**Background**

A firm rents inspection equipment to building and plant maintenance crews. They need to look into ceiling voids, ducts and boilers that nobody can safely enter. The firm wants a small inspection quadcopter drone, flown by live video. Units go from hirer to hirer, brush against walls on most flights and come back dusty.

**Goals**

- Send a live picture and record 1920 x 1080 video in complete darkness, with a view at least 110 degrees wide.
- Hover for 8 minutes on one battery.
- Touch a wall or ceiling at 0.5 m/s without a propeller striking anything.
- Let the hirer change the battery by hand, without tools. It must not go in the wrong way round.
- Let the hirer replace propellers, and any outer parts that take the knocks, on site with one screwdriver.
- Let the pilot stop all rotors at once from the handset. They must also stop when the radio link is lost.

**Constraints**

- Volume: 300 a year.
- Access: it climbs straight up through a 300 mm round manhole with at least 25 mm free all round. It stands no more than 65 mm high.
- Mass: no more than 250 g ready to fly.
- Environment: IP51, in air from -5 to 60 °C.
- Radio: it works with the firm's 2.4 GHz handsets and 5.7 GHz video receivers.
- Data: recordings are on a removable microSD card. Set-up is by a USB Micro-B cable.

**Design reasoning**

**What the manhole and the clock demand**

The manhole leaves a 250 mm circle for the plan. I aim at 185 g, but size the structure for 200 g. Hovering then takes 0.49 N from each rotor. A bump at 0.5 m/s carries 0.5 x 0.2 x 0.5² = 0.025 J.

Positions below are in mm from the centre, with the nose toward -y. Heights are from the floor.

**1. Four 75 mm propellers, 90 mm apart**

The outermost point lies 110 mm from the centre, so the craft fills a 220 mm circle. With the same gaps, 100 mm propellers would need about 280 mm. Going down to 65 mm raises the ideal hover power by 15 %, and 8 minutes would then take over 90 % of the battery.

**2. A flat guard, level with the blades**

A ball-shaped cage would have to enclose the 220 mm plan, so it would be over three times the permitted height. I use two flat tiers joined by twelve 14 mm standoffs.

- The upper guard lies at 49 to 50.5 mm and the blades' mid-plane at 49.5 mm. Its cut-outs leave 3 mm at the tips.
- Side rails close the flanks, 3.65 mm from the tips.
- The hubs end at 52 mm and the corner screws at 54 mm, so a flat ceiling meets the screws first.

The guards are 1.5 mm polycarbonate, which bends and springs back. The rails are 3.3 x 1.6 mm aluminium. Taken as a straight 165 mm beam struck beside a propeller, a rail gives 7.4 N/mm and moves √(2 x 25 / 7.4) = 2.6 mm.

**3. The battery hangs below and is the rear foot**

On the roof, the pack would stand 14 mm above the highest screw and meet ceilings first. Underneath, it carries the tail on the ground, so two legs at the nose are enough. These are 2 mm polycarbonate. A 13 N push across a foot gives 13 x 33.5 / 7.3 = 60 MPa at the tabs, close to yield.

**4. One aluminium chassis, also the heat sink**

The chassis is 1.6 mm 7075-T6. Gap pads and thermal tape carry heat from the motor drivers, recorder and radios into it, and its arms lie in the propellers' wash. Carbon laminate would save about 14 g in chassis and rails, but it conducts heat poorly through its thickness. I accept the mass.

Full thrust is about 0.49 x (28,000 / 17,000)² = 1.3 N per rotor, taking my estimate of 17,000 rpm in hover. At the root of a 7 mm arm that gives 1.3 x 43 / 3.0 = 19 MPa.

**5. Direct drive on three cells**

| Each rotor | Needed | Available |
|---|---|---|
| Hover torque | 4 mN m (estimate) | 6 mN m rated |
| Full-throttle torque | 11 mN m | 11 mN m peak |
| Full-throttle current | 11 / 2.3 = 4.8 A | 8 A bridge, 5 A plug |

There is no reducer, and each bought motor has its own bearings. Four motors draw about 20 A at full throttle. Two cells would need 30 A for the same power, which is the power connector's peak rating. Three 0.65 Ah cells hold 7.2 Wh. At an estimated 45 W, 8 minutes takes 6.0 Wh, or 83 %.

**6. A pack that fits one way**

The lid's flanges slide in two rails. Grips and lugs on the case are 34.4 mm wide and the rails' mouth is 32.4 mm, so a reversed or inverted pack stops there. A nylon tongue latches behind the lid. Its post meets the chassis after 3.4 mm of lift, which limits the root strain to 1.5 x 1.5 x 3.4 / 20² = 1.9 %.

**7. Dust and drips**

- Foam seals the electronics cover, and slit grommets close round the camera lead.
- Felt wipes the memory card, which stands 2.8 mm out for a fingernail.
- The motor bells overlap a lip with a 0.15 mm gap.
- The driver, flight and lamp boards are varnished.

**8. Camera, lamps and leads**

The lens covers 131 degrees. Two lamps are turned 30 degrees outward, and a thermistor dims each one when it is hot.

The antennas hang under the rear polycarbonate guards, because the chassis conducts. Bonded to the guards, they would tie them to leads that end inside the bay. Each is bonded to a 1 mm nylon holder instead, which the guard's own screw clamps and a key keeps from turning. Motor leads run along the arms to keyed plugs under tape. The lamp and antenna leads share the arms and continue in sleeves on the outriggers. The flight board floats on silicone grommets, and its twelve-way harness hangs in a loop so that it does not pull on the board.

One shared line switches off all four motor bridges, on the pilot's command or on loss of link.

**Making 300 a year**

- **Plates:** chassis, guards, rails, legs and camera cheeks are routed from sheet. This needs no dedicated tooling, but inside corners need radii and tab shoulders need reliefs.
- **Housings and antenna holders:** eight shapes are sintered in PA12. Moulds for eight shapes are hard to justify at this volume. The hollow ones have an open side to let the powder out.
- **Standoffs and board posts:** turned aluminium. The standoffs' 5 mm feet spread the 150 N of a screw tightened to 0.06 N m over 16 mm² of polycarbonate, which is 9.5 MPa.
- **Seals:** laser-cut foam and felt.
- **Bought:** motors, propellers, camera module, lens, recorder, radios, cells and connectors.

**Assembly and service**

1. Screw the motors to the chassis. Add spacers, pads, gasket, driver board and posts.
2. Fit the recorder and radios underneath, then the flight board on its grommets. Plug in motors and harness.
3. Add the lower guards with legs, lamps and antennas, then the standoffs. Plug in the lamps, then shrink the sleeves already on the leads and wrap the arms.
4. Bond in the camera between its cheeks and plug in its lead and the antennas.
5. Screw on the battery cradle, seat the power plug and close its cap.
6. Fit the cover, upper guard, rails and propellers. Slide in the pack.

All screws are cross-recessed M2. The upper guard lifts off past the propellers.

**Check against the brief**

The model that follows does not yet have the changes called for below: hotter-rated cells, arm heat sinks, screwed-on outriggers, rotor grilles, and either a lower throttle cap or stronger plugs and motors. All must be made before release.

- **Manhole:** met. 40 mm is free all round.
- **Height:** met, at 54 mm.
- **Mass:** met by estimate before the changes. The parts add up to about 200 g, so my own 185 g aim is missed and the changes may add 50 g at most.
- **Picture in darkness:** the 1920 x 1080 recorder and 131 degree lens meet the figures. Lighting is to be tested.
- **8 minutes:** to be tested, with 17 % of the charge left on paper before the changes.
- **Bump at 0.5 m/s:** to be tested. The rail keeps about 1 mm from the tip. At 1 m/s it would move 5.2 mm and could touch. Under a flat ceiling the hubs have 54 - 52 = 2 mm in hand; whether the arms and outriggers bend by less is still to be worked out.
- **Battery change:** met by shape. Latch life is to be tested.
- **Repair with one screwdriver:** met for propellers, upper guard, rails and all four lower guards. The front ones come off with leg and lamp. At the rear, the antenna's holder comes free with the guard's screw and stays on its lead. Missed for the outriggers, which take knocks at the corners but are part of the chassis: they must become separate pieces, screwed on.
- **Stopping the rotors:** provided by the shared line, to be tested.
- **IP51:** to be tested.
- **-5 to 60 °C:** missed. Such cells are usually limited to 60 °C and I estimate them at 15 K above the air, so a full flight needs air below about 45 °C; hotter cells can swell and catch fire. Recorder and radios reach about 85 °C, with no margin for a long climb. The cold end is to be tested. The pack needs cells rated to give 20 A at 60 + 15 = 75 °C, and the chassis arms need finned heat sinks in the propellers' wash to cool recorder and radios. The heat sinks' size and place are to be worked out, as the motor plugs fill the arms' tops and fins underneath would lie in the arms' lee. Still to be checked are whether such cells come small and light enough, both temperatures in 60 °C air, and the new mass and flight time.
- **Radio, card and USB:** radio bands, card and USB met. Pairing with the firm's handsets and receivers, and radio range, are to be tested.
- **300 a year:** met by the chosen processes, not costed.

Three weak spots remain. An outrigger bends permanently at about 480 x 1.7 / 37 = 22 N on its corner, so a hard fall can spoil the chassis. The motor plugs have only 0.2 A in hand at full throttle and the motors no torque, both by my estimate, so the throttle must be capped lower or stronger plugs and motors chosen. The rotors are open above and below, so hanging wires can reach them. They need grilles on both sides, which are not in the model yet; I have still to calculate their mass and the thrust they cost.

design.py (build123d, millimetres) builds the pieces and their assembly, and ends with product, the parts list, where each made piece names the folder of its shop programs. Its other words: bodies: what moves as one, the first standing still; joins: how the copies of a body hold; joints: a tree, each at 0 in the pose drawn; after: joints that move first; holds_by: the pair that keeps a setting, or hand, or load; stops: copies that meet at the end of a range; cables: drawn only; order: each copy with the way it comes from, and how far; show: about six seconds of the product at work; comes_out: pulls right out; in_place: wound, tied or threaded where it sits; limbs: a latch, tab or flap that bends as part of its piece; yearly: how many are made in a year; spec: the ratings, loads, sizes and flows of such a product; drives: what moves each axis; balances: it walks, flies, swims or balances. Part 1 of 2:

FILE: design.py
"""Confined-space inspection quadcopter. The nose points to -Y; it rests on two legs and its battery."""
from math import atan2, cos, degrees, radians, sin

from build123d import *


UP = (Align.CENTER, Align.CENTER, Align.MIN)
DOWN = (Align.CENTER, Align.CENTER, Align.MAX)
SIDES = (1, -1)

# Fasteners: M2 x 0.4 throughout
M2, M2_PITCH, M2_CORE, M2_CLEAR = 2, 0.4, 1.6, 2.2
HEAD_D, HEAD_H = 4, 1.6  # ISO 7045
WASHER_D, WASHER_T = 5, 0.3  # ISO 7089
INSERT_D, INSERT_L = 3, 3
LEAD_IN = 0.3

# Tiers
DECK, CHASSIS_T, PLATE_T = 33.5, 1.6, 1.5
STANDOFF_D, STANDOFF_L, STANDOFF_TAP, EDGE = 3.6, 14, 5.5, 0.2
STANDOFF_FOOT_D, STANDOFF_FOOT_H, STANDOFF_FLARE = 5, 0.6, 1.4
KEEL = DECK - CHASSIS_T
LOWER_TOP = DECK + PLATE_T
UPPER = LOWER_TOP + STANDOFF_L
UPPER_TOP = UPPER + PLATE_T

# Rotors: name, side, end, sense seen from above (+1 anticlockwise), angle of the first blade
ROTORS = [("front left", 1, -1, 1, -17), ("front right", -1, -1, -1, -5), ("rear right", -1, 1, 1, 41), ("rear left", 1, 1, -1, -25)]
QUADRANTS = [(sx, sy) for _, sx, sy, _, _ in ROTORS]
MOTOR_XY, PROP_R, TIP_GAP = 45, 37.5, 3

# Frame in plan, for the quadrant +X +Y; outlines are rows of x, y and corner radius
GUARD_R, CORNER_R, CORNER_ANGLE, RAIL_W, EYE_R = 42.8, 43.7, 59, 3.3, 2.6
CORNER = (MOTOR_XY + CORNER_R * cos(radians(CORNER_ANGLE)), MOTOR_XY + CORNER_R * sin(radians(CORNER_ANGLE)))
FORK, APEX = (15, 80), (37, 92.5)
NOSE = 95.5
ARM_ROOT, ARM_W, STRUT_W, PAD_R, RELIEF_D, BLEND_R = (13, 4), 7, 4, 7, 4.6, 1.2
ARM_ANGLE = degrees(atan2(ARM_ROOT[1] - MOTOR_XY, ARM_ROOT[0] - MOTOR_XY))
BUMPER = [(20, 74, 0), (34, 87.2, 8), (45, 86.8, 20), (68.3, 76.5, 0), (71.8, 84.3, 3), (41, NOSE, 12), (32, NOSE, 12), (20, 93.2, 20)]
SPINE = [(14.5, -22, 0), (14.5, -14.5, 0.8), (5.5, -12.5, 4), (4.2, 26, 60), (4.8, 46, 0)]
GUARD_WINDOWS = [[(0, 55, 1.2), (10, 75, 1.2), (-10, 75, 1.2)], [(-15, 83.5, 1.5), (15, 83.5, 1.5), (17, 90.7, 1.5), (-17, 90.7, 1.5)]]
BUMPER_WINDOW = [(18.5, 81.5, 1.2), (33, 92.2, 1.2), (20.5, 90.7, 1.2)]
LOWER_GUARD = [(9.8, 78.2, 0.8), (18.5, 76.4, 2), (32.5, 88, 3), (44, 86.4, 10), (64.5, 80, 4), (70.6, 75.2, 1.2), (73, 77.6, 1.2),
               (70, 85, 3), (41, NOSE, 10), (28, NOSE, 6), (16, 83.6, 2), (9.8, 83, 0.8)]
TAB_W, TAB_RELIEF, SLOT_PLAY = 4, 0.6, 0.1

# Legs: outline along the splay and up from the floor
LEG_AT, LEG_SPLAY, LEG_T = (25.6, 86.4), 42, 2
LEG_TABS, LEG_TAB_W = (-3.6, 5.8), 5.5
LEG = [(1, 0, 0.8), (8.9, 0, 0.8), (11, DECK, 0), (-8.8, DECK, 0)]
LEG_WINDOWS = [[(-1.8, 28.2, 0.9), (8.1, 28.2, 0.9), (7.6, 17, 0.9)],
               [(-1.9, 22.6, 0.8), (6.6, 16, 0.8), (2, 2.2, 0.8)],
               [(3.2, 2, 0.6), (7.1, 2, 0.6), (7.3, 10.2, 0.6)]]

# Lamps
LAMP_AT, LAMP_SPLAY, LAMP_W, LAMP_H = (44.2, 89.3), 30, 10.5, 13.8
LAMP_PLATE_T, LAMP_BOARD_T, LAMP_BOARD_H = 1, 0.8, 13.4
LAMP_WINDOW_Y, LAMP_WINDOW = -3.5, (7.6, 4.8)
LAMP_SOCKET_Y = LAMP_WINDOW_Y + 0.45  # JST SH, upright
SINK_W, SINK_H, SINK_D, SINK_Y, SINK_FINS, SINK_FIN_T = 10, 5, 7, 1.4, 4, 0.7

# Camera: 19 mm micro size with an M12 x 0.5 lens
CAM_Y, CAM_Z, CAM_W, CAM_H, CAM_L = -81.1, 40, 19, 17.4, 15.5
CAM_FRONT, CAM_SCREW, SENSOR_W, SENSOR_ROOM = 7.6, 4.9, 14, 14.6
LENS_D, LENS_L, LENS_THREAD, LENS_TAIL, LENS_CORD, LENS_SEAL = 14, 7.5, 12, 12.5, 1.5, 1.2
CHEEK_X = CAM_W / 2 + PLATE_T / 2
CHEEK_TOP_TAB, CHEEK_FOOT_TAB = -79, -60
CHEEK = [(-83, LOWER_TOP + 0.2, 0.5), (-76, LOWER_TOP + 0.2, 0.6), (-76, DECK, 0), (-55.6, DECK, 0), (-55.6, 36.5, 1), (-72, UPPER, 2), (-83, UPPER, 0)]
CHEEK_WINDOW = [(-73, 36.5, 1), (-60.5, 36.5, 1), (-73, 46, 1)]

# Motor, heights above the arm: a foot of four M2 on a 9 mm circle, a T-mount seat, and a closed bell whose skirt overlaps a lip of the base
MOTOR_D, MOTOR_H, FOOT_PCD, FOOT_TAP = 16.4, 13.5, 9, 3
BASE_H, LIP_D, LIP_TOP, LABYRINTH, LEAD_EXIT_Z, LEAD_EXIT_L = 3.9, 15.4, 5.2, 0.15, 1.6, 1.5
STATOR_D, STATOR_H, STATOR_Z, AIR_GAP, COLUMN_D = 13, 4, 5.6, 0.2, 6
BELL_Z, BELL_TOP, BOSS_D, SEAT_TAP = 9.9, 12.2, 9, 3.2
SHAFT_D, SHAFT_END, CLIP_D, PILOT_D, SHAFT_TOP = 2, -1.2, 3.8, 1.48, 16.6

# Propeller: T-mount, 1.5 mm pilot and two M2 at 5 mm, their heads sunk in the hub; rows of radius, chord, angle and thickness
HUB_D, HUB_H, HUB_BORE, HUB_SCREWS, HUB_CLOCK = 10, 5, 1.5, 5, 90
BLADES, BLADE_EDGE, CAMBER = 3, 0.2, 0.04
BLADE = [(3.2, 5, 32, 1.4), (8, 8.6, 27.5, 1.2), (14, 10.6, 22, 1), (20, 10.8, 19, 0.8), (26, 9.6, 15.5, 0.7),
         (31, 7.6, 13, 0.6), (35, 5, 12, 0.4), (37.4, 2.4, 11, 0.3)]

# Board stack on the 25.5 mm pattern
STACK_Y, STACK_PITCH, SPACER_H = -2, 25.5, 2
DRIVER_Z, DRIVER_T, FLIGHT_Z, FLIGHT_T = DECK + SPACER_H, 1.2, 40.5, 1
BOARD_X, BOARD_REAR, SOCKET_Y = 16.5, 22.5, 21.7
DRIVER_OUTLINE = [(9.5, -31.5, 2), (9.5, -19, 1), (BOARD_X, -19, 3), (BOARD_X, 17, 1), (9, BOARD_REAR, 1)]
FLIGHT_OUTLINE = [(BOARD_X, -17, 3), (BOARD_X, BOARD_REAR, 2)]
BRIDGE_X, EDGE_PAD_X, PHASE_PADS, POWER_PAD = 8, 15, (3.5, 5.5, 7.5), (6.3, -29)
LAMP_PADS, LAMP_PAD_Y = (10.8, 12.1, 13.4, 14.7), -17.1
CAP_Y, CAP_D, CAP_H = -26, 6.3, 11
SOCKET_DEPTH, SOCKET_H, PLUG_IN, PLUG_OUT = 4.3, 2.9, 3, 1.6  # JST SH
HARNESS_WAYS, RADIO_SOCKET_X = 12, 11.9
POST_D, POST_STEM_D, GROMMET_D, GROMMET_NECK, GROMMET_LIP = 5, 3.6, 6.2, 4.6, 1
POST_Z = DRIVER_Z + DRIVER_T
POST_COLLAR = FLIGHT_Z - GROMMET_LIP - POST_Z

# Windows in the chassis between cover and bay, as x, y, width and length: the radios' plugs pass them, and the harness hangs its slack there
LEAD_WINDOWS = [(0, 24.8, 13, 6), *[(sx * 12, 23.4, 7, 4.4) for sx in SIDES]]

# Gap pads to the chassis from the bridges and from the recorder's processor, and adhesive tape from the radios' cans
BRIDGE_PAD, MODULE_PAD, RADIO_TAPE = (7, 4.5, 2.5), (12, 12, 1), (8, 10, 0.5)

# Cover and cradle
BODY_X, BODY_FRONT, BODY_REAR, WALL, COVER_FRONT, COVER_TOP = 18.5, -39, 30, 1, -22.6, 46
THIN_WALL, GASKET_W, GASKET_T = 0.8, 2.2, 2.8
TONGUE_WAY, TONGUE_GAP, TONGUE_SEAL_T = 2 * DRIVER_OUTLINE[0][0] + 0.7, 1.35, 2
POST_L = COVER_TOP - POST_Z
BODY = [(BODY_X, BODY_FRONT, 5), (BODY_X, BODY_REAR, 3)]
COVER = [(BODY_X, COVER_FRONT, 4.5), (BODY_X, 25, 3), (14.5, BODY_REAR, 3)]
PEG_AT, PEG_D, REST_Y = (8.5, -20), 1.7, 25
USB_W, USB_H, USB_Z = 8.4, 3.2, FLIGHT_Z + FLIGHT_T + 1.2  # USB Micro-B
STATUS_AT, PIPE_D, PIPE_L = (-12.5, 8.1), 2, 3.2
CRADLE_SCREWS, CRADLE_BOSS_D = [(sx * x, y) for x, y in ((20.9, -29.5), (11, 32.4)) for sx in SIDES], 6.4
BAY_Z, BAY_FLOOR = 22.5, 23.5
LATCH_W, LATCH_T, LATCH_BARB, LATCH_END, LATCH_LIFT = 15, 1.5, 1.7, 52, 9.5
LATCH_STOP_Y, LATCH_STOP_D, LATCH_STOP_GAP = 50, 2.4, 3.4
LEDGE_T, RAIL_END, RAMP_L, RAMP_DROP, RAIL_SIDE_PLAY = 1.2, 27, 8, 2, (0.2, 0.3)

# Recorder and radios, under the chassis
RECORDER_W, RECORDER_T, PROCESSOR_H = 33, 1, 1.2
RECORDER_Z = KEEL - SPACER_H - RECORDER_T
RECORDER_SOCKETS, RECORDER_SOCKET_Y = (3.8, -4.5), -9
CARD_L, CARD_W, CARD_T = 15, 11, 1  # microSD
CARD_MOUTH, CARD_IN, CARD_Z, WIPER_T = 16.9, 10.6, RECORDER_Z - 0.9, 0.5  # push-pull socket; the card stands 2.8 out of the wall, between two arms
VIDEO_AT, VIDEO_SIZE, RECEIVER_AT, RECEIVER_SIZE, RADIO_H = (-6.5, -27.6), (18, 16), (10.6, -27.6), (11, 16), 2.4
RADIO_Z = KEEL - RADIO_TAPE[2] - RADIO_H
RADIO_TAPES = [*[(VIDEO_AT[0] + sx * (RADIO_TAPE[0] + 0.4) / 2, VIDEO_AT[1]) for sx in SIDES], RECEIVER_AT]
UFL_D, UFL_H, UFL_AT = 2, 1.2, (-2, 6)  # U.FL
CAMERA_WAY_D, BAY_WAY_D, BAY_WAY_Z, COAX_WAY_Y = 7, 2.6, 29.3, 21

# Battery pack
PACK_Y, PACK_W, PACK_L, PACK_H, LID_W, LID_T, RAIL_PLAY = -27, 31.8, 72, 21, 34.4, 1.2, 0.25
CELL_PAD_T, BOND_PLAY = 4, 0.5
CELL_W, CELL_L, CELL_T, CELL_Y, CELL_TAB_X, CELL_TAB_L = 29, 50, 6, 18.5, 5, 4
CONTACT_W, CONTACT_H, CONTACT_T, CONTACT_PITCH, CONTACT_Z, CONTACT_RECESS = 2, 4.5, 1.5, 5.8, 6, 0.2
GRIP_Y, GRIP_PITCH, GRIP_W, KEY_Y, KEY_L, KEY_H = 66.5, 2.4, 1.2, 5, 6, 6

# XT30PW pair, measured from where shoulder meets mouth; each half as the length of its body and the place of its tails
XT30_W, XT30_H, XT30_PITCH, XT30_NOSE, XT30_NOSE_L, XT30_KEY = 9.9, 5.2, 5, (8.8, 4), 6, 1.1
XT30_EARS, XT30_EAR_Y, XT30_EAR_L, XT30_PINS, XT30_TAIL_D, XT30_TAIL_H = 11.3, 2.1, 2, 11, 1.7, 5.3
XT30_PLUG, XT30_SOCKET = (9, 13.1), (4.1, 8.1)
XT30_Z, XT30_FLOAT, XT30_PROUD = 15.5, 0.2, 0.7
SEAT_Z, SEAT_TOP = XT30_Z - XT30_H / 2 - XT30_FLOAT, XT30_Z + XT30_H / 2 + XT30_FLOAT
PAD_T, PAD_GAP, NOSE_W, NOSE_L = 1.5, 1, 15, 15.5
NOSE_FACE = PACK_Y - PAD_GAP
CAP_SCREWS, CAP_T = [(sx * 8.5, NOSE_FACE - 7.5) for sx in SIDES], 1.2

# Leads
PHASE_D, SIGNAL_D, COAX_D, POWER_D = 0.9, 0.6, 0.8, 1.6
SIGNAL_BEND, BAY_LEAD_Z = 3 * SIGNAL_D, 25
INLINE_W, INLINE_H, INLINE_PITCH, INLINE_R, INLINE_PLUG_L, INLINE_SOCKET_L = 7, 3.2, 2, 25, 5, 11
TAPE_R, TAPE_L, TAPE_T = 20, 10, 0.1
WRAP_R, WRAP_L, WRAP_H = 14, 20, 1.6
WINDOW_SLEEVE_L, WINDOW_SLEEVE_TOP = 8, DECK + 3
ANTENNA, ANTENNA_X, HOLDER_L = (22, 3, 0.2), 14.2, 24
HOLDER_KEY = Vector(*LAMP_AT) - Vector(*APEX)  # from a rear guard's screw to its vacant lamp slot


# ---------------------------------------------------------------- sketches

def contour(rows):
    """A closed outline through rows of x, y and corner radius."""
    with BuildSketch() as sketch:
        Polygon(*[row[:2] for row in rows], align=None)
        for x, y, r in rows:
            if r:
                fillet(sketch.vertices().sort_by_distance((x, y, 0))[0], r)
    return sketch.sketch


def both_sides(rows):
    """The whole outline, from its +X half."""
    return rows + [(-x, y, r) for x, y, r in reversed(rows)]


def four(point):
    return [(sx * point[0], sy * point[1]) for sx, sy in QUADRANTS]


def strut(a, b, width):
    """A round-ended bar between two points."""
    span = Vector(b) - Vector(a)
    with BuildSketch() as sketch:
        with Locations(Vector(a) + span / 2):
            SlotCenterToCenter(span.length, width, rotation=degrees(atan2(span.Y, span.X)))
    return sketch.sketch


def sharp_corners(face):
    """The vertices of the outer edge at which it changes direction."""
    edges = face.outer_wire().order_edges()
    return [face.vertices().sort_by_distance(a @ 1)[0] for a, b in zip(edges, [*edges[1:], edges[0]]) if (a % 1).get_angle(b % 0) > 3]


def mortise(thickness, tab=TAB_W):
    """A round-ended slot that takes a tab by its four corners."""
    with BuildSketch() as sketch:
        SlotCenterToCenter(tab - 0.4, thickness + SLOT_PLAY)
    return sketch.sketch


def section(points):
    """Half the section of a turned piece, from rows of diameter and height."""
    with BuildSketch(Plane.XZ) as sketch:
        Polygon(*[(d / 2, z) for d, z in points], align=None)
    return sketch.sketch


def ring(outside, bore, height):
    with BuildPart() as part:
        Cylinder(outside / 2, height, align=UP)
        Hole(bore / 2)
    return part.part


# ---------------------------------------------------------------- frame

def make_chassis():
    """Carries motors and boards, and leads the boards' heat out along its arms into the propellers' wash."""
    motor, tail_fork = (MOTOR_XY, MOTOR_XY), (0, 58)
    with BuildPart() as part:
        with BuildSketch() as plan:
            add(contour(both_sides(BODY)))
            for hub, root, corner in zip(four(motor), four(ARM_ROOT), four(CORNER)):
                add(strut(hub, root, ARM_W))
                add(strut(hub, corner, STRUT_W))
            with Locations(*four(CORNER), *four(FORK)[2:]):
                Circle(EYE_R)
            with Locations(*four(motor)):
                Circle(PAD_R)
            # Camera fork, tail boom and the cradle's ears
            add(contour(both_sides([(9.8, -64, 1.2), (9.8, -77, 1), (13.5, -82.4, 2), (17.6, -82.4, 2), (14.2, -58, 10), (9.5, -36, 0)])))
            Rectangle(2 * EYE_R, tail_fork[1] + 1, align=(Align.CENTER, Align.MIN))
            for sx in SIDES:
                add(strut(tail_fork, (sx * FORK[0], FORK[1]), STRUT_W))
            add(strut(*CRADLE_SCREWS[:2], 2 * EYE_R))
            for x, y in CRADLE_SCREWS[2:]:
                add(strut((x, BODY_REAR - 2), (x, y), 2 * EYE_R))
            fillet(sharp_corners(plan.face()), BLEND_R)
            # Windows for the leads
            add(contour(both_sides([(9.5, -55.5, 2), (6, BODY_FRONT, 2)])), mode=Mode.SUBTRACT)
            for x, y, width, length in LEAD_WINDOWS:
                with Locations((x, y)):
                    RectangleRounded(width, length, BLEND_R, mode=Mode.SUBTRACT)
            with Locations(*[Location((sx * CHEEK_X, CHEEK_FOOT_TAB), 90) for sx in SIDES]):
                add(mortise(PLATE_T), mode=Mode.SUBTRACT)
        extrude(amount=CHASSIS_T)
        with Locations(*[Pos(Z=-DECK) * motor_place(*q) for q in QUADRANTS]):
            Hole(RELIEF_D / 2)
            with Locations(*FOOT_HOLES):
                Hole(M2_CLEAR / 2)
        with Locations(*four(CORNER), *four(FORK), *CRADLE_SCREWS, *STACK):
            Hole(M2_CLEAR / 2)
    return part.part


def make_upper_guard():
    nose = [(x, -y, r) for x, y, r in reversed(BUMPER)]
    with BuildPart() as part:
        with BuildSketch():
            add(contour(both_sides(nose + SPINE + BUMPER)))
            with Locations(*four((MOTOR_XY, MOTOR_XY))):
                Circle(PROP_R + TIP_GAP, mode=Mode.SUBTRACT)
            for sy in SIDES:
                for window in GUARD_WINDOWS:
                    add(contour([(x, sy * y, r) for x, y, r in window]), mode=Mode.SUBTRACT)
            for sx, sy in QUADRANTS:
                add(contour([(sx * x, sy * y, r) for x, y, r in BUMPER_WINDOW]), mode=Mode.SUBTRACT)
            with Locations(*[Location((sx * CHEEK_X, CHEEK_TOP_TAB), 90) for sx in SIDES]):
                add(mortise(PLATE_T), mode=Mode.SUBTRACT)
            with Locations(*[Location((sx * LAMP_AT[0], -LAMP_AT[1]), sx * LAMP_SPLAY) for sx in SIDES]):
                add(mortise(LAMP_PLATE_T), mode=Mode.SUBTRACT)
        extrude(amount=PLATE_T)
        with Locations(*STANDOFFS, *[(sx * PEG_AT[0], PEG_AT[1]) for sx in SIDES]):
            Hole(M2_CLEAR / 2)
    return part.part


def make_lower_guard():
    """One shape for all four corners; two of them lie turned over."""
    with BuildPart() as part:
        with BuildSketch():
            add(contour(LOWER_GUARD))
            with Locations(*[Location(LEG_AT, LEG_SPLAY) * Pos(u, 0) for u in LEG_TABS]):
                add(mortise(LEG_T, LEG_TAB_W), mode=Mode.SUBTRACT)
            with Locations(Location(LAMP_AT, -LAMP_SPLAY)):
                add(mortise(LAMP_PLATE_T), mode=Mode.SUBTRACT)
        extrude(amount=PLATE_T)
        with Locations(FORK, APEX, CORNER):
            Hole(M2_CLEAR / 2)
    return part.part


def make_side_rail():
    eyes = [(CORNER[0] - MOTOR_XY, sy * CORNER[1]) for sy in SIDES]
    with BuildPart() as part:
        with BuildSketch() as plan:
            with Locations((GUARD_R, 0)):
                Rectangle(RAIL_W, 2 * MOTOR_XY)
            for sy in SIDES:
                with BuildLine(mode=Mode.PRIVATE) as bow:
                    CenterArc((0, sy * MOTOR_XY), GUARD_R, min(0, sy * CORNER_ANGLE), CORNER_ANGLE)
                SlotArc(bow.edge(), RAIL_W)
            with Locations(*eyes):
                Circle(EYE_R)
            fillet(sharp_corners(plan.face()), 2 * BLEND_R)
        extrude(amount=CHASSIS_T)
        with Locations(*eyes):
            Hole(M2_CLEAR / 2)
    return part.part


def make_leg():
    """Solvent-welded into its guard by tabs and shoulder; leg and guard spring aside together under a knock."""
    with BuildPart() as part:
        with BuildSketch():
            add(contour(LEG))
            for window in LEG_WINDOWS:
                add(contour(window), mode=Mode.SUBTRACT)
            with Locations(*[(u, DECK) for u in LEG_TABS]):
                RectangleRounded(LEG_TAB_W, 2 * PLATE_T, LEAD_IN)
                with GridLocations(LEG_TAB_W + 2 * TAB_RELIEF, 0, 2, 1):
                    Circle(TAB_RELIEF, mode=Mode.SUBTRACT)
        extrude(amount=LEG_T)
    return part.part


STANDOFF_END = [(STANDOFF_FOOT_D, 0), (STANDOFF_FOOT_D, STANDOFF_FOOT_H), (STANDOFF_D, STANDOFF_FOOT_H + STANDOFF_FLARE)]
STANDOFF_PROFILE = STANDOFF_END + [(d, STANDOFF_L - z) for d, z in reversed(STANDOFF_END)]


def make_standoff():
    """Its feet are as wide as the screws' washers: at 0.06 N m, 150 N bear on 16 mm2 of polycarbonate, 9.5 MPa."""
    with BuildPart() as part:
        revolve(section(STANDOFF_PROFILE + [(M2_CORE, STANDOFF_L), (M2_CORE, 0)]), Axis.Z)
        with Locations((0, 0, 0), (0, 0, STANDOFF_L)):
            Hole(M2 / 2, STANDOFF_TAP)
    return part.part


# ---------------------------------------------------------------- motor and propeller

FOOT_HOLES = list(PolarLocations(FOOT_PCD / 2, 4, 45))
HUB_HOLES = list(PolarLocations(HUB_SCREWS / 2, 2, HUB_CLOCK))


def make_stator():
    """The motor's fixed part: base, labyrinth lip, bearing column and wound core. The leads leave by a potted boss, well under the bell."""
    bore, trough = SHAFT_D + 0.06, LIP_D - 1
    with BuildPart() as part:
        revolve(section([(bore, 0), (MOTOR_D, 0), (MOTOR_D, BASE_H), (LIP_D, BASE_H), (LIP_D, LIP_TOP), (trough, LIP_TOP), (trough, BASE_H),
                         (COLUMN_D, BASE_H), (COLUMN_D, STATOR_Z), (STATOR_D, STATOR_Z), (STATOR_D, STATOR_Z + STATOR_H), (bore, STATOR_Z + STATOR_H)]), Axis.Z)
        with BuildSketch(Plane.YZ.offset(LIP_D / 2)):
            with Locations((0, LEAD_EXIT_Z)):
                SlotOverall(4.4, 2)
        extrude(amount=LEAD_EXIT_L)
        with Locations(*FOOT_HOLES):
            Hole(M2 / 2, FOOT_TAP)
    return part.part


def make_bell():
    """The motor's moving part, balanced by its maker: closed bell, magnet ring, shaft and clip."""
    skirt, skirt_z, magnets = LIP_D + 2 * LABYRINTH, BASE_H + 2 * LABYRINTH, STATOR_D + 2 * AIR_GAP
    with BuildPart() as part:
        revolve(section([(0, SHAFT_END), (SHAFT_D, SHAFT_END), (SHAFT_D, -0.5), (CLIP_D, -0.5), (CLIP_D, -0.1), (SHAFT_D, -0.1), (SHAFT_D, BELL_Z),
                         (magnets, BELL_Z), (magnets, STATOR_Z), (skirt, STATOR_Z), (skirt, skirt_z), (MOTOR_D, skirt_z),
                         (MOTOR_D, BELL_TOP - LEAD_IN), (MOTOR_D - 2 * LEAD_IN, BELL_TOP), (BOSS_D, BELL_TOP), (BOSS_D, MOTOR_H), (PILOT_D, MOTOR_H),
                         (PILOT_D, SHAFT_TOP - LEAD_IN), (PILOT_D - 2 * EDGE, SHAFT_TOP), (0, SHAFT_TOP)]), Axis.Z)
        with Locations(*[hole * Pos(Z=MOTOR_H) for hole in HUB_HOLES]):
            Hole(M2 / 2, SEAT_TAP)
    return part.part


def blade_section(radius, chord, angle, thickness):
    """A cambered aerofoil, thickest at a third of its chord; the high edge leads."""
    def skin(side):
        return [(u * chord, camber * CAMBER * chord + side * (BLADE_EDGE + fullness * (thickness - BLADE_EDGE)) / 2)
                for u, camber, fullness in ((0.5, 0, 0), (0.42, 0.35, 0.7), (0.17, 1, 1), (-0.2, 0.75, 0.6), (-0.5, 0, 0))]

    back, face = skin(1), skin(-1)
    with BuildSketch(Plane.YZ.offset(radius) * Location((0, HUB_H / 2), angle)) as sketch:
        with BuildLine():
            Spline(back)
            Line(back[-1], face[-1])
            Spline(face[::-1])
            Line(face[0], back[0])
        make_face()
    return sketch.sketch


def make_propeller_ccw():
    with BuildPart() as part:
        blade = loft([blade_section(*row) for row in BLADE], mode=Mode.PRIVATE)
        Cylinder(HUB_D / 2, HUB_H, align=UP, rotation=(0, 0, 60))
        chamfer(part.edges().sort_by(Axis.Z)[-1], EDGE)
        with PolarLocations(0, BLADES):
            add(blade)
        with BuildSketch(Plane.XY.offset(HUB_H)):
            SlotCenterToCenter(HUB_SCREWS, HEAD_D + 0.2, rotation=HUB_CLOCK)
        extrude(amount=-HEAD_H, mode=Mode.SUBTRACT)
        Hole(HUB_BORE / 2)
        with Locations(*HUB_HOLES):
            Hole(M2 / 2 + 0.05)
    return part.part


def make_propeller_cw():
    other_hand = make_propeller_ccw()
    with BuildPart() as part:
        mirror(other_hand, Plane.XZ)
    return part.part


# ---------------------------------------------------------------- board stack

STACK = [(x, STACK_Y + y) for x, y in four((STACK_PITCH / 2, STACK_PITCH / 2))]
STANDOFFS = four(CORNER) + four(FORK) + four(APEX)
POST_PROFILE = [(POST_D, 0), (POST_D, POST_COLLAR), (POST_STEM_D, POST_COLLAR), (POST_STEM_D, POST_L - LEAD_IN), (POST_STEM_D - 2 * LEAD_IN, POST_L)]


def make_driver_board():
    with BuildPart() as part:
        extrude(contour(both_sides(DRIVER_OUTLINE)), DRIVER_T)
        with GridLocations(STACK_PITCH, STACK_PITCH, 2, 2):
            Hole(M2_CLEAR / 2)
    return part.part


def make_flight_board():
    with BuildPart() as part:
        extrude(contour(both_sides(FLIGHT_OUTLINE)), FLIGHT_T)
        with GridLocations(STACK_PITCH, STACK_PITCH, 2, 2):
            Hole(GROMMET_NECK / 2)
    return part.part


def make_board_post():
    with BuildPart() as part:
        revolve(section(POST_PROFILE + [(M2, POST_L), (M2, 0)]), Axis.Z)
    return part.part


def make_board_spacer():
    return ring(4, M2_CLEAR, SPACER_H)


def make_grommet():
    neck, top = GROMMET_LIP + FLIGHT_T, 2 * GROMMET_LIP + FLIGHT_T
    with BuildPart() as part:
        revolve(section([(POST_STEM_D, 0), (GROMMET_D, 0), (GROMMET_D, GROMMET_LIP), (GROMMET_NECK, GROMMET_LIP), (GROMMET_NECK, neck),
                         (GROMMET_D, neck), (GROMMET_D, top), (POST_STEM_D, top)]), Axis.Z)
    return part.part


def make_capacitor():
    with BuildPart() as part:
        Cylinder(CAP_D / 2, CAP_H, align=UP)
        fillet(part.edges().filter_by(GeomType.CIRCLE), 0.4)
        with Locations((0, 0, 1.8)):
            Torus(CAP_D / 2 + 0.2, 0.5, mode=Mode.SUBTRACT)
    return part.part


def make_socket(ways):
    """JST SH header; its mouth is at the origin and opens toward +Y."""
    with BuildPart() as part:
        Box(ways + 2, SOCKET_DEPTH, SOCKET_H, align=(Align.CENTER, Align.MAX, Align.MIN))
        with Locations((0, 0, SOCKET_H / 2)):
            Box(ways + 0.8, 2 * PLUG_IN, 1.9, mode=Mode.SUBTRACT)
    return part.part


def make_plug(ways):
    with BuildPart() as part:
        with Locations((0, 0, SOCKET_H / 2)):
            Box(ways + 0.84, PLUG_IN, 1.94, align=(Align.CENTER, Align.MAX, Align.CENTER))
            Box(ways + 2, PLUG_OUT, 2.6, align=(Align.CENTER, Align.MIN, Align.CENTER))
    return part.part


def make_thermal_pad(length, width, thickness):
    with BuildPart() as part:
        Box(length, width, thickness, align=UP)
    return part.part


def make_lead_grommet(hole):
    """Slit along one side, so that it closes round a lead whose plug is already on."""
    bore, flange, lip = 1.6, hole + 2.4, 0.5
    with BuildPart() as part:
        revolve(section([(bore, -lip), (flange, -lip), (flange, 0), (hole, 0), (hole, WALL), (flange, WALL), (flange, WALL + lip), (bore, WALL + lip)]), Axis.Z)
        Box(flange, 0.1, 4 * WALL, align=(Align.MIN, Align.CENTER, Align.CENTER), mode=Mode.SUBTRACT)
    return part.part


def make_cover_gasket():
    """Foam under the cover's rim, squeezed to the spacers' height; the leads are laid over it, and it closes round them."""
    outline = contour(both_sides(COVER))
    with BuildPart() as part:
        with BuildSketch():
            add(outline)
            offset(amount=-GASKET_W, mode=Mode.SUBTRACT)
        extrude(amount=GASKET_T)
    return part.part


def make_tongue_seal():
    """Adhesive closed-cell foam: it seals the driver board's tongue to the cover, lies over the battery leads' joints and hugs the capacitor."""
    tip, root = STACK_Y + DRIVER_OUTLINE[0][1], COVER_FRONT + GASKET_W
    with BuildPart() as part:
        with BuildSketch():
            add(contour(both_sides([(TONGUE_WAY / 2, tip, 2), (TONGUE_WAY / 2, root, EDGE)])))
            with Locations((0, STACK_Y + CAP_Y)):
                Circle(CAP_D / 2 - 0.8, mode=Mode.SUBTRACT)
        extrude(amount=TONGUE_SEAL_T)
    return part.part


def make_cover():
    """Hood over both boards; its pegs and rest carry the upper guard's spine.
    Its screws tighten on the posts, which pass the roof; gasket and grommets press it up against their washers."""
    height = COVER_TOP - DECK
    roof = height - THIN_WALL
    outline = contour(both_sides(COVER))
    with BuildPart() as part:
        with BuildSketch(Plane.XY.offset(SPACER_H)):
            add(outline)
        extrude(amount=height - SPACER_H)
        fillet(part.edges().group_by(Axis.Z)[-1], THIN_WALL)
        with BuildSketch():
            add(outline)
            offset(amount=-THIN_WALL)
        extrude(amount=roof, mode=Mode.SUBTRACT)
        # Sleeves that press the grommets
        with BuildSketch(Plane.XY.offset(roof)):
            with Locations(*STACK):
                Circle(GROMMET_D / 2)
        extrude(amount=FLIGHT_Z + FLIGHT_T + GROMMET_LIP - 0.3 - DECK - roof)
        with Locations(*[(sx * PEG_AT[0], PEG_AT[1], roof) for sx in SIDES]):
            Cylinder(1.7, UPPER - DECK - roof, align=UP)
            Cylinder(PEG_D / 2, UPPER_TOP + 0.8 - DECK - roof, align=UP)
        chamfer(part.edges().group_by(Axis.Z)[-1], LEAD_IN)
        with Locations((0, REST_Y, roof)):
            Cylinder(1.7, UPPER - DECK - roof, align=UP)
        with Locations(*STACK):
            Hole(POST_STEM_D / 2 + 0.25)
        with Locations(Pos(Y=STACK_Y) * Pos(STATUS_AT)):
            Hole(PIPE_D / 2 + 0.15)
        # Land that presses the tongue seal
        with Locations((0, COVER_FRONT + GASKET_W / 2, POST_Z + TONGUE_GAP - DECK)):
            Box(TONGUE_WAY, GASKET_W, 2 * THIN_WALL, align=UP)
        # Ways for the driver board's tongue and the USB plug
        with Locations((0, COVER_FRONT)):
            Box(TONGUE_WAY, 4 * WALL, POST_Z + TONGUE_GAP - DECK, align=UP, mode=Mode.SUBTRACT)
        with BuildSketch(Plane.YZ.offset(BODY_X)):
            with Locations((STACK_Y, USB_Z - DECK)):
                RectangleRounded(USB_W, USB_H, 0.8)
        extrude(amount=-WALL, mode=Mode.SUBTRACT)
    return part.part


def make_light_pipe():
    """Brings the status lamp's light out through the cover."""
    with BuildPart() as part:
        Cylinder(PIPE_D / 2, PIPE_L, align=DOWN)
        chamfer(part.edges().sort_by(Axis.Z)[0], EDGE)
        Cylinder(PIPE_D / 2 + 0.4, 0.6, align=UP)
        fillet(part.edges().sort_by(Axis.Z)[-1], 0.4)
    return part.part


def make_usb_cap():
    with BuildPart() as part:
        with BuildSketch(Plane.YZ):
            RectangleRounded(USB_W + 0.6, USB_H + 0.6, 1)
        extrude(amount=-WALL)
        with BuildSketch(Plane.YZ):
            RectangleRounded(USB_W + 2, USB_H + 1.6, 1.2)
        extrude(amount=0.8)
    return part.part


# ---------------------------------------------------------------- cradle, recorder and radios

def xt30_seat(length, tails):
    """The plan of the seat for one half: shoulders bear on its back and before its ears, and its tails have room behind."""
    behind = (Align.CENTER, Align.MAX)
    with BuildSketch() as sketch:
        Rectangle(XT30_W + 2 * XT30_FLOAT, length + 0.1, align=behind)
        Rectangle(XT30_PITCH + XT30_TAIL_D + 1, tails + 1.4, align=behind)
        with Locations((0, 0.1 - XT30_EAR_Y)):
            Rectangle(XT30_EARS + 1, XT30_EAR_L + 0.2, align=behind)
    return sketch.sketch


def make_cradle():
    """Lid of the bay, with the battery's rails, latch and plug seat; no lead is fast to it. Heights are above the floor."""
    outline = contour(both_sides(BODY))
    ledge, catch, ramp = PACK_H - RAIL_PLAY, PACK_Y + PACK_L + 0.1, RAIL_END - RAMP_L
    with BuildPart() as part:
        # Rails under the lid's flanges: a ramp lifts the pack in at the mouth, and they close in toward the plug
        with BuildSketch(Plane.YZ):
            Polygon((NOSE_FACE, BAY_Z), (NOSE_FACE, ledge - LEDGE_T), (ramp, ledge - LEDGE_T), (RAIL_END, ledge - LEDGE_T - RAMP_DROP), (RAIL_END, BAY_Z), align=None)
        extrude(amount=BODY_X, both=True)
        with BuildSketch(Plane.YZ):
            Polygon((NOSE_FACE, BAY_Z), (NOSE_FACE, ledge), (ramp, ledge), (RAIL_END, ledge - RAMP_DROP), (RAIL_END, BAY_Z), align=None)
        extrude(amount=BODY_X - WALL, both=True, mode=Mode.SUBTRACT)
        extrude(contour(both_sides([(PACK_W / 2 + play, y, 0) for play, y in zip(RAIL_SIDE_PLAY, (NOSE_FACE, RAIL_END))])), BAY_Z, dir=(0, 0, 1), mode=Mode.SUBTRACT)
        # Bay
        with BuildSketch(Plane.XY.offset(BAY_Z)):
            add(outline)
        extrude(amount=KEEL - BAY_Z)
        # Nose: the power plug goes into its seat from below and floats there; its pins and tails stand in rooms above
        with BuildSketch(Plane.XY.offset(SEAT_Z)):
            add(contour(both_sides([(XT30_W / 2, NOSE_FACE - NOSE_L, 1), (NOSE_W / 2, NOSE_FACE - 6, 3), (NOSE_W / 2, NOSE_FACE, 0.5)])))
        extrude(amount=BAY_FLOOR - SEAT_Z)
        with Locations(*[(x, y, SEAT_Z) for x, y in CAP_SCREWS]):
            Cylinder(CRADLE_BOSS_D / 2, INSERT_L + 2, align=UP)
        with BuildSketch(Plane.XY.offset(SEAT_Z)):
            with Locations((0, NOSE_FACE)):
                add(xt30_seat(*XT30_PLUG))
        extrude(amount=BAY_Z - SEAT_Z, mode=Mode.SUBTRACT)
        with Locations(*[(0, NOSE_FACE - y, SEAT_TOP) for y in (WALL / 2, XT30_PLUG[0] - WALL)]):
            Box(XT30_W + 2 * XT30_FLOAT, WALL, BAY_Z - SEAT_TOP, align=UP)
        with Locations((0, NOSE_FACE - NOSE_L, SEAT_Z)):
            Box(XT30_PITCH + XT30_TAIL_D + 1, 4 * WALL, XT30_Z + POWER_D / 2 - SEAT_Z, align=UP, mode=Mode.SUBTRACT)
        with Locations(*[Pos(x, y, SEAT_Z) * FLIP for x, y in CAP_SCREWS]):
            Hole(INSERT_D / 2, INSERT_L + 1)
        with BuildSketch(Plane.XY.offset(BAY_FLOOR)):
            add(outline)
            offset(amount=-WALL)
        extrude(amount=KEEL, mode=Mode.SUBTRACT)
        # Latch: the pack lifts it by the ramp, a finger by its tip
        with BuildSketch(Plane.YZ):
            Polygon((BODY_REAR - WALL, BAY_Z), (catch, BAY_Z), (catch, BAY_Z - LATCH_BARB), (catch + 1, BAY_Z - LATCH_BARB), (catch + 4, BAY_Z),
                    (LATCH_END, BAY_Z + 1), (LATCH_END, BAY_Z + 1 + LATCH_T), (catch + 3.6, BAY_Z + LATCH_T), (BODY_REAR - WALL, BAY_Z + LATCH_T), align=None)
        extrude(amount=LATCH_W / 2, both=True)
        # Its post meets the tail boom before the root is overstrained
        with Locations((0, LATCH_STOP_Y, BAY_Z + LATCH_T)):
            Cylinder(LATCH_STOP_D / 2, KEEL - LATCH_STOP_GAP - BAY_Z - LATCH_T, align=UP)
        with Locations(*[(x, y, KEEL) for x, y in CRADLE_SCREWS]):
            Cylinder(CRADLE_BOSS_D / 2, INSERT_L + 2, align=DOWN)
            Hole(INSERT_D / 2, INSERT_L + 1)
        with Locations((BODY_X, 0, CARD_Z)):
            Box(2.4 * WALL, CARD_W + 0.8, CARD_T + 0.8, mode=Mode.SUBTRACT)
        # Notches, open to the rim, for the camera lead's grommet and the antenna leads
        with BuildSketch(Plane.XZ.offset(-BODY_FRONT)):
            with Locations((RECORDER_SOCKETS[0], KEEL)):
                SlotCenterToCenter(2 * (KEEL - BAY_WAY_Z), BAY_WAY_D, rotation=90)
        extrude(amount=2 * WALL, both=True, mode=Mode.SUBTRACT)
        with Locations(*[(sx * BODY_X, COAX_WAY_Y, KEEL) for sx in SIDES]):
            Box(4 * WALL, COAX_D + 0.1, COAX_D + 0.1, align=DOWN, mode=Mode.SUBTRACT)
    return part.part


def make_plug_cap():
    """Shuts the power plug's seat from below; its lip closes the way round the leads."""
    with BuildPart() as part:
        with BuildSketch() as plan:
            add(contour(both_sides([(XT30_W / 2, NOSE_FACE - NOSE_L, 1), (NOSE_W / 2, NOSE_FACE - 6, 3), (NOSE_W / 2, NOSE_FACE, 0.5)])))
            add(strut(*CAP_SCREWS, CRADLE_BOSS_D))
            fillet(sharp_corners(plan.face()), 0.5)
        extrude(amount=-CAP_T)
        with Locations((0, NOSE_FACE - NOSE_L + WALL / 2)):
            Box(XT30_PITCH + XT30_TAIL_D + 0.5, WALL, XT30_Z - POWER_D / 2 - SEAT_Z, align=UP)
        with Locations(*CAP_SCREWS):
            Hole(M2_CLEAR / 2 + 0.1)
    return part.part


RECORDER_ENDS = [Pos(x, RECORDER_SOCKET_Y) * Rot(X=180) for x in RECORDER_SOCKETS]


def make_recorder():
    """Its processor faces the chassis; card socket and the sockets for camera and video transmitter hang underneath."""
    socket = make_socket(4)
    with BuildPart() as part:
        with BuildSketch():
            RectangleRounded(RECORDER_W, RECORDER_W, 3)
        extrude(amount=RECORDER_T)
        with Locations((0, 0, RECORDER_T)):
            Box(*MODULE_PAD[:2], PROCESSOR_H, align=UP)
        with Locations((CARD_MOUTH, -STACK_Y)):
            Box(CARD_IN + 0.8, CARD_W + 1, 1.7, align=(Align.MAX, Align.CENTER, Align.MAX))
            with Locations((0, 0, CARD_Z - RECORDER_Z)):
                Box(2 * CARD_IN, CARD_W, CARD_T - 0.04, mode=Mode.SUBTRACT)
        with Locations(*RECORDER_ENDS):
            add(socket)
        with GridLocations(STACK_PITCH, STACK_PITCH, 2, 2):
            Hole(M2_CLEAR / 2)
    return part.part


def make_memory_card():
    """With the ridge that a nail pulls it by."""
    with BuildPart() as part:
        with BuildSketch():
            RectangleRounded(CARD_L, CARD_W, 0.8)
        extrude(amount=CARD_T / 2, both=True)
        with Locations((CARD_L / 2 - 2.4, 0, CARD_T / 2)):
            Box(2.8, CARD_W, 0.3, align=DOWN, mode=Mode.SUBTRACT)
    return part.part


def make_card_wiper():
    """Felt behind the card slot; its slit closes round the card."""
    with BuildPart() as part:
        with BuildSketch():
            RectangleRounded(CARD_W + 3, 4.6, 0.5)
            RectangleRounded(CARD_W, CARD_T - 0.3, 0.2, mode=Mode.SUBTRACT)
        extrude(amount=WIPER_T)
    return part.part


def make_radio(width, length):
    """A board under a screening can, which is taped to the chassis; the antenna's socket is underneath."""
    with BuildPart() as part:
        Box(width, length, 0.8, align=UP)
        Box(width - 1.5, length - 6, RADIO_H, align=UP)
        with Locations(UFL_AT):
            Cylinder(UFL_D / 2, UFL_H, align=DOWN)
    return part.part


def make_antenna_plug():
    """U.FL, from the face of the radio's board; the lead leaves toward +Y."""
    with BuildPart() as part:
        with Locations((0, 0, -0.3)):
            Cylinder(UFL_D / 2 + 0.3, UFL_H + 0.5, align=DOWN)
        with Locations((0, 1.5, -UFL_H - 0.2)):
            Box(1.2, 3, 1.1)
        Cylinder(UFL_D / 2 - 0.02, UFL_H, align=DOWN, mode=Mode.SUBTRACT)
    return part.part


def xt30_body(length, tails):
    """What both halves share: body, ears, fixing pins and upright tails, all behind the mating face at the origin."""
    with BuildPart() as part:
        with BuildSketch(Plane.XZ):
            RectangleRounded(XT30_W, XT30_H, 0.4)
        extrude(amount=length)
        with Locations((0, -XT30_EAR_Y - XT30_EAR_L / 2)):
            Box(XT30_EARS, XT30_EAR_L, XT30_H - 1)
            with GridLocations(XT30_PINS, 0, 2, 1):
                Cylinder(0.4, XT30_TAIL_H, align=UP)
        with Locations(*[(sx * XT30_PITCH / 2, -tails, -XT30_TAIL_D / 2) for sx in SIDES]):
            Cylinder(XT30_TAIL_D / 2, XT30_TAIL_H + XT30_TAIL_D / 2, align=UP)
            Box(XT30_TAIL_D - 0.2, tails - length, XT30_TAIL_D - 0.2, align=(Align.CENTER, Align.MIN, Align.MIN))
    return part.part


def xt30_nose(side, play=0):
    """The section of the nose; two cut corners on one side key it."""
    with BuildSketch() as sketch:
        Rectangle(XT30_NOSE[0] + 2 * play, XT30_NOSE[1] + 2 * play)
        chamfer(sketch.vertices().group_by(Axis.X)[-(side > 0)], XT30_KEY)
    return sketch.sketch


def make_power_plug():
    """The half with pins; its mouth opens toward +Y."""
    with BuildPart() as part:
        add(xt30_body(*XT30_PLUG))
        with BuildSketch(Plane.XZ):
            add(xt30_nose(1, 0.1))
        extrude(amount=XT30_NOSE_L + 0.2, mode=Mode.SUBTRACT)
        chamfer(part.faces().sort_by(Axis.Y)[-1].inner_wires()[0].edges(), EDGE)
        with BuildSketch(Plane.XZ.offset(1)):
            with GridLocations(XT30_PITCH, 0, 2, 1):
                Circle(1)
        extrude(amount=XT30_NOSE_L)
        chamfer(part.edges().filter_by(GeomType.CIRCLE).filter_by_position(Axis.Y, -1.1, -0.9), 0.5)
    return part.part


def make_battery_pad():
    """Foam round the plug: it sheds drips and presses the pack back on its latch."""
    with BuildPart() as part:
        with BuildSketch():
            RectangleRounded(NOSE_W, PACK_H - SEAT_Z, 0.5, align=(Align.CENTER, Align.MIN))
            RectangleRounded(XT30_W + 0.8, 2 * (SEAT_TOP + 0.2 - SEAT_Z), 0.5, mode=Mode.SUBTRACT)
        extrude(amount=PAD_T)
    return part.part


# ---------------------------------------------------------------- battery pack, from the middle of its lower front edge

def make_battery_case():
    with BuildPart() as part:
        with BuildSketch():
            with Locations((0, PACK_L / 2)):
                RectangleRounded(PACK_W, PACK_L, 2)
        extrude(amount=PACK_H)
        chamfer(part.edges().group_by(Axis.Z)[0], 0.4)
        # Keys, too tall for the rails: the finger grips stop the pack backwards, the lugs upside down
        with Locations((0, GRIP_Y, 0.4)):
            with GridLocations(0, GRIP_PITCH, 1, 3):
                Box(LID_W, GRIP_W, PACK_H - 0.4, align=UP)
        with Locations((0, KEY_Y, 0.4)):
            Box(LID_W, KEY_L, KEY_H, align=UP)
        with BuildSketch(Plane.XY.offset(THIN_WALL)):
            with Locations((0, PACK_L / 2)):
                RectangleRounded(PACK_W - 2 * THIN_WALL, PACK_L - 2 * THIN_WALL, 1.2)
        extrude(amount=PACK_H, mode=Mode.SUBTRACT)
        # Seat of the power socket, open to the top
        with Locations((0, 0, SEAT_Z - WALL)):
            Box(XT30_EARS + 1 + 2 * WALL, XT30_SOCKET[0] - XT30_PROUD + 1.3, SEAT_TOP - SEAT_Z + WALL, align=(Align.CENTER, Align.MIN, Align.MIN))
        with BuildSketch(Plane.XY.offset(SEAT_Z)):
            with Locations(Location((0, -XT30_PROUD), 180)):
                add(xt30_seat(*XT30_SOCKET))
        extrude(amount=PACK_H, mode=Mode.SUBTRACT)
        with BuildSketch(Plane.XZ):
            with Locations((0, CONTACT_Z)):
                with GridLocations(CONTACT_PITCH, 0, 4, 1):
                    SlotOverall(CONTACT_H + 0.2, CONTACT_W + 0.2, rotation=90)
        extrude(amount=-WALL, mode=Mode.SUBTRACT)
    return part.part


def make_battery_lid():
    """Its flanges run in the cradle's rails; their front corners are cut back and bevelled underneath as a lead-in."""
    with BuildPart() as part:
        extrude(contour(both_sides([(PACK_W / 2, 0, 1.5), (LID_W / 2, 5, 2), (LID_W / 2, PACK_L, 2)])), LID_T)
        with BuildSketch(*[Plane.YZ.offset(x) for x in (PACK_W / 2, -PACK_W / 2 - LID_T - 1)]):
            Polygon((0, 0), (6, 0), (0, 0.5), align=None)
        extrude(amount=LID_T + 1, mode=Mode.SUBTRACT)
        with BuildSketch():
            with Locations((0, PACK_L / 2)):
                RectangleRounded(PACK_W - 2 * THIN_WALL - BOND_PLAY, PACK_L - 2 * THIN_WALL - BOND_PLAY, 1.2)
        extrude(amount=-WALL)
        with BuildSketch(Plane.XY.offset(LID_T - THIN_WALL)):
            with Locations((0, PACK_L / 2)):
                RectangleRounded(PACK_W - 4 * THIN_WALL - BOND_PLAY, PACK_L - 4 * THIN_WALL - BOND_PLAY, 0.5)
        extrude(amount=-PACK_H, mode=Mode.SUBTRACT)
        # Tongue that shuts the power socket in its seat
        Box(XT30_W, 1.8, PACK_H - SEAT_TOP, align=(Align.CENTER, Align.MIN, Align.MAX))
    return part.part


def make_cell():
    with BuildPart() as part:
        Box(CELL_W, CELL_L, CELL_T, align=UP)
        fillet(part.edges().filter_by(Axis.Y), 1.5)
        with Locations(*[(sx * CELL_TAB_X, -(CELL_L + CELL_TAB_L) / 2, CELL_T / 2) for sx in SIDES]):
            Box(6, CELL_TAB_L, 0.3)
    return part.part


def make_cell_pad():
    """Foam over the cells, squeezed by a third; it leaves them room to swell."""
    with BuildPart() as part:
        with BuildSketch():
            RectangleRounded(16, 36, 2)
        extrude(amount=CELL_PAD_T)
    return part.part


def make_protection_board():
    with BuildPart() as part:
        Box(26, 0.8, 10.5, align=(Align.CENTER, Align.MIN, Align.MIN))
        with Locations((0, 0.8, 1.5)):
            Box(22, 1.2, 7.5, align=(Align.CENTER, Align.MIN, Align.MIN))
    return part.part


def make_charge_contact():
    with BuildPart() as part:
        with BuildSketch():
            SlotOverall(CONTACT_H, CONTACT_W, rotation=90)
        extrude(amount=CONTACT_T)
    return part.part


def make_power_socket():
    """The half with sleeves; its nose points to +Y."""
    with BuildPart() as part:
        add(xt30_body(*XT30_SOCKET))
        with BuildSketch(Plane.XZ):
            add(xt30_nose(-1))
        extrude(amount=-XT30_NOSE_L)
        chamfer(part.edges().group_by(Axis.Y)[-1], 0.5)
        with BuildSketch(Plane.XZ):
            with GridLocations(XT30_PITCH, 0, 2, 1):
                Circle(1.02)
        extrude(amount=-XT30_NOSE_L, mode=Mode.SUBTRACT)
    return part.part


# ---------------------------------------------------------------- camera and lamps

def make_camera_housing():
    """The lens axis is Y; the front face is at the origin."""
    with BuildPart() as part:
        with BuildSketch(Plane.XZ):
            RectangleRounded(CAM_W, CAM_H, 3)
        extrude(amount=-CAM_L)
        chamfer(part.edges().group_by(Axis.Y)[0], 0.6)
        with BuildSketch(Plane.XZ.offset(-CAM_FRONT)):
            RectangleRounded(SENSOR_ROOM, SENSOR_ROOM, 1.5)
        extrude(amount=-CAM_L, mode=Mode.SUBTRACT)
        with Locations(Plane.XZ):
            Hole(LENS_THREAD / 2 + 0.15)
        with Locations(Location((0, CAM_SCREW, 0), (0, 90, 0))):
            Hole(INSERT_D / 2)
    return part.part


def make_camera_back():
    """Its hole passes the plug of the camera's lead."""
    with BuildPart() as part:
        with BuildSketch(Plane.XZ):
            RectangleRounded(CAM_W, CAM_H, 3)
        extrude(amount=-WALL)
        with BuildSketch(Plane.XZ):
            RectangleRounded(SENSOR_ROOM - 0.4, SENSOR_ROOM - 0.4, 1.5)
            RectangleRounded(SENSOR_ROOM - 2.4, SENSOR_ROOM - 2.4, 0.5, mode=Mode.SUBTRACT)
        extrude(amount=1.2)
        with Locations(Plane.XZ):
            Hole(CAMERA_WAY_D / 2)
    return part.part


def make_camera_module():
    with BuildPart() as part:
        with BuildSketch(Plane.XZ):
            RectangleRounded(SENSOR_W, SENSOR_W, 1.5)
        extrude(amount=-6)
        with Locations(Plane.XZ):
            Hole(LENS_THREAD / 2, 4.8)
    return part.part


def make_lens():
    """Along Z from the back of its head, which has a dished front and a fluted focus ring."""
    with BuildPart() as part:
        revolve(section([(0, -LENS_TAIL), (LENS_THREAD, -LENS_TAIL), (LENS_THREAD, 0), (LENS_D, 0), (LENS_D, LENS_L - 0.5), (LENS_D - 1, LENS_L),
                         (LENS_D - 2, LENS_L), (8, LENS_L - 1), (0, LENS_L - 1)]), Axis.Z)
        with Locations((0, 0, 1)):
            with PolarLocations(LENS_D / 2 + 0.2, 24, 7.5):
                Cylinder(0.5, 3, align=UP, mode=Mode.SUBTRACT)
    return part.part


def make_lens_glass():
    with BuildPart() as part:
        with BuildSketch(Plane.XZ):
            with BuildLine():
                Polyline((0, 1.3), (0, 0), (3.2, 0), (3.2, 0.3))
                TangentArc((0, 1.3), (3.2, 0.3), tangent=(1, 0))
            make_face()
        revolve(axis=Axis.Z)
    return part.part

def make_camera_cheek():
    """Its foot is bonded into the chassis; it is as tall as the tiers are apart, so the upper guard clamps it."""
    with BuildPart() as part:
        with BuildSketch():
            add(contour(CHEEK))
            add(contour(CHEEK_WINDOW), mode=Mode.SUBTRACT)
            with Locations((CHEEK_TOP_TAB, UPPER), (CHEEK_FOOT_TAB, DECK)):
                RectangleRounded(TAB_W, 2 * PLATE_T, LEAD_IN)
                with GridLocations(TAB_W + 2 * TAB_RELIEF, 0, 2, 1):
                    Circle(TAB_RELIEF, mode=Mode.SUBTRACT)
        extrude(amount=PLATE_T)
        with Locations((CAM_Y + CAM_SCREW, CAM_Z)):
            Hole(M2_CLEAR / 2)
    return part.part


def make_lamp_plate():
    """Carries the lamp board between the tiers and spreads its heat to the sink; the lamp's socket looks out through the window."""
    with BuildPart() as part:
        with BuildSketch():
            RectangleRounded(LAMP_W, LAMP_H, 0.5)
            RectangleRounded(TAB_W, LAMP_H + 2 * PLATE_T, LEAD_IN)
            with Locations((0, LAMP_WINDOW_Y)):
                RectangleRounded(*LAMP_WINDOW, 0.5, mode=Mode.SUBTRACT)
        extrude(amount=LAMP_PLATE_T)
    return part.part


def make_lamp_sink():
    """Its fins stand upright in the propeller's wash."""
    with BuildPart() as part:
        Box(SINK_W, SINK_H, 1, align=UP)
        with GridLocations((SINK_W - SINK_FIN_T) / (SINK_FINS - 1), 0, SINK_FINS, 1):
            Box(SINK_FIN_T, SINK_H, SINK_D, align=UP)
    return part.part


def make_lamp_board():
    with BuildPart() as part:
        with BuildSketch():
            RectangleRounded(LAMP_W, LAMP_BOARD_H, 0.5)
        extrude(amount=LAMP_BOARD_T)
    return part.part


# ---------------------------------------------------------------- small standard parts

def make_screw(length):
    with BuildPart() as part:
        revolve(section([(0, -length), (1.5, -length), (M2, 0.25 - length), (M2, 0), (HEAD_D, 0), (HEAD_D, HEAD_H), (0, HEAD_H)]), Axis.Z)
        fillet(part.edges().filter_by(GeomType.CIRCLE).sort_by(Axis.Z)[-1], 0.9)
        with BuildSketch(Plane.XY.offset(HEAD_H)):
            Rectangle(2, 0.5)
            Rectangle(0.5, 2)
        extrude(amount=-0.9, mode=Mode.SUBTRACT)
    return part.part


def make_washer_screw(length):
    """A screw with a captive washer, from the washer's underside."""
    screw = make_screw(length)
    with BuildPart() as part:
        Cylinder(WASHER_D / 2, WASHER_T, align=UP)
        with Locations((0, 0, WASHER_T)):
            add(screw)
    return part.part


def make_insert():
    with BuildPart() as part:
        Cylinder(INSERT_D / 2, INSERT_L, align=DOWN)
        Hole(M2 / 2)
    return part.part


def inline_nose(play=0):
    """The section of a motor plug's nose; one cut corner keys it."""
    with BuildSketch(Plane.YZ) as sketch:
        with Locations((0, INLINE_H / 2)):
            Rectangle(INLINE_W - 1 + 2 * play, INLINE_H - 1 + 2 * play)
        chamfer(sketch.vertices().group_by(Axis.Y)[-1].sort_by(Axis.X)[-1], 0.7)
    return sketch.sketch


def make_motor_plug():
    """On the motor's leads; its shoulder is at the origin and its nose points to +X."""
    with BuildPart() as part:
        Box(INLINE_PLUG_L, INLINE_W, INLINE_H, align=(Align.MAX, Align.CENTER, Align.MIN))
        extrude(inline_nose(0.02), INLINE_PLUG_L)
        chamfer(part.edges().group_by(Axis.X)[-1], LEAD_IN)
    return part.part


def make_motor_socket():
    """On the driver board's leads; its mouth is at the origin."""
    with BuildPart() as part:
        Box(INLINE_SOCKET_L, INLINE_W, INLINE_H, align=(Align.MIN, Align.CENTER, Align.MIN))
        extrude(inline_nose(), INLINE_PLUG_L + 0.2, mode=Mode.SUBTRACT)
    return part.part


def make_arm_wrap():
    """Tape round an arm, the motor's plug and the lead beside them; it keeps dust out of the plug."""
    with BuildPart() as part:
        with BuildSketch(Plane.YZ):
            with Locations((0, (INLINE_H - CHASSIS_T) / 2)):
                RectangleRounded(ARM_W + COAX_D + 2 * TAPE_T, CHASSIS_T + INLINE_H + 2 * TAPE_T, 2 * TAPE_T)
                Rectangle(ARM_W + COAX_D, CHASSIS_T + INLINE_H, mode=Mode.SUBTRACT)
        extrude(amount=TAPE_L)
    return part.part


def make_lead_sleeve(length):
    with BuildPart() as part:
        with BuildSketch(Plane.YZ):
            SlotOverall(3.4, WRAP_H)
            SlotOverall(2.86, WRAP_H - 0.54, mode=Mode.SUBTRACT)
        extrude(amount=length)
    return part.part


def make_antenna_holder():
    """Clamped under a rear lower guard by the guard's own screw; its key stands in the slot that takes a lamp at the nose."""
    with BuildPart() as part:
        with BuildSketch():
            add(strut((0, 0), (HOLDER_L, 0), STRUT_W))
            Circle(EYE_R)
        extrude(amount=-WALL)
        with BuildSketch():
            with Locations((HOLDER_KEY.length, 0)):
                SlotOverall(2, THIN_WALL)
        extrude(amount=PLATE_T - EDGE)
        Hole(M2_CLEAR / 2)
    return part.part


def make_antenna():
    with BuildPart() as part:
        Box(*ANTENNA, align=UP)
    return part.part


# ---------------------------------------------------------------- places

def heading(angle, sx, sy):
    """An angle of the quadrant +X +Y, mirrored into another."""
    return degrees(atan2(sy * sin(radians(angle)), sx * cos(radians(angle))))


def motor_place(sx, sy):
    """On the arm, with X toward the arm's root."""
    return Pos(sx * MOTOR_XY, sy * MOTOR_XY, DECK) * Rot(Z=heading(ARM_ANGLE, sx, sy))


def sleeve_place(sx, sy):
    return Pos(sx * MOTOR_XY, sy * MOTOR_XY, DECK + WRAP_H / 2) * Rot(Z=heading(CORNER_ANGLE, sx, sy)) * Pos(X=WRAP_R)


def antenna_place(sx):
    """The holder's screw hole under a rear lower guard, with X along the antenna, clear of the conducting chassis."""
    return Pos(sx * APEX[0], APEX[1], DECK) * Rot(Z=heading(degrees(atan2(HOLDER_KEY.Y, HOLDER_KEY.X)), sx, 1))


def lower_guard_place(sx, sy):
    return Pos(Z=DECK + PLATE_T / 2) * Plane((0, 0, 0), x_dir=(sx, 0, 0), z_dir=(0, 0, sx * sy)).location * Pos(Z=-PLATE_T / 2)


def leg_place(sx):
    return Pos(sx * LEG_AT[0], -LEG_AT[1]) * Rot(Z=heading(LEG_SPLAY, sx, -1)) * Rot(X=90) * Pos(Z=-LEG_T / 2)


def lamp_place(sx):
    """The middle of the lamp plate's front face, with Z along the beam."""
    return Pos(sx * LAMP_AT[0], -LAMP_AT[1], LOWER_TOP + LAMP_H / 2) * Rot(Z=sx * LAMP_SPLAY) * Rot(X=90) * Pos(Z=LAMP_PLATE_T / 2)


FLIP = Rot(X=180)
MOTORS = [motor_place(*q) for q in QUADRANTS]
SPINNERS = [Pos(sx * MOTOR_XY, sy * MOTOR_XY, DECK) * Rot(Z=angle) for _, sx, sy, _, angle in ROTORS]
CAMERA, PACK, RECORDER = Pos(0, CAM_Y, CAM_Z), Pos(Y=PACK_Y), Pos(0, STACK_Y, RECORDER_Z)
LENS = CAMERA * Pos(Y=-LENS_SEAL) * Rot(X=90)
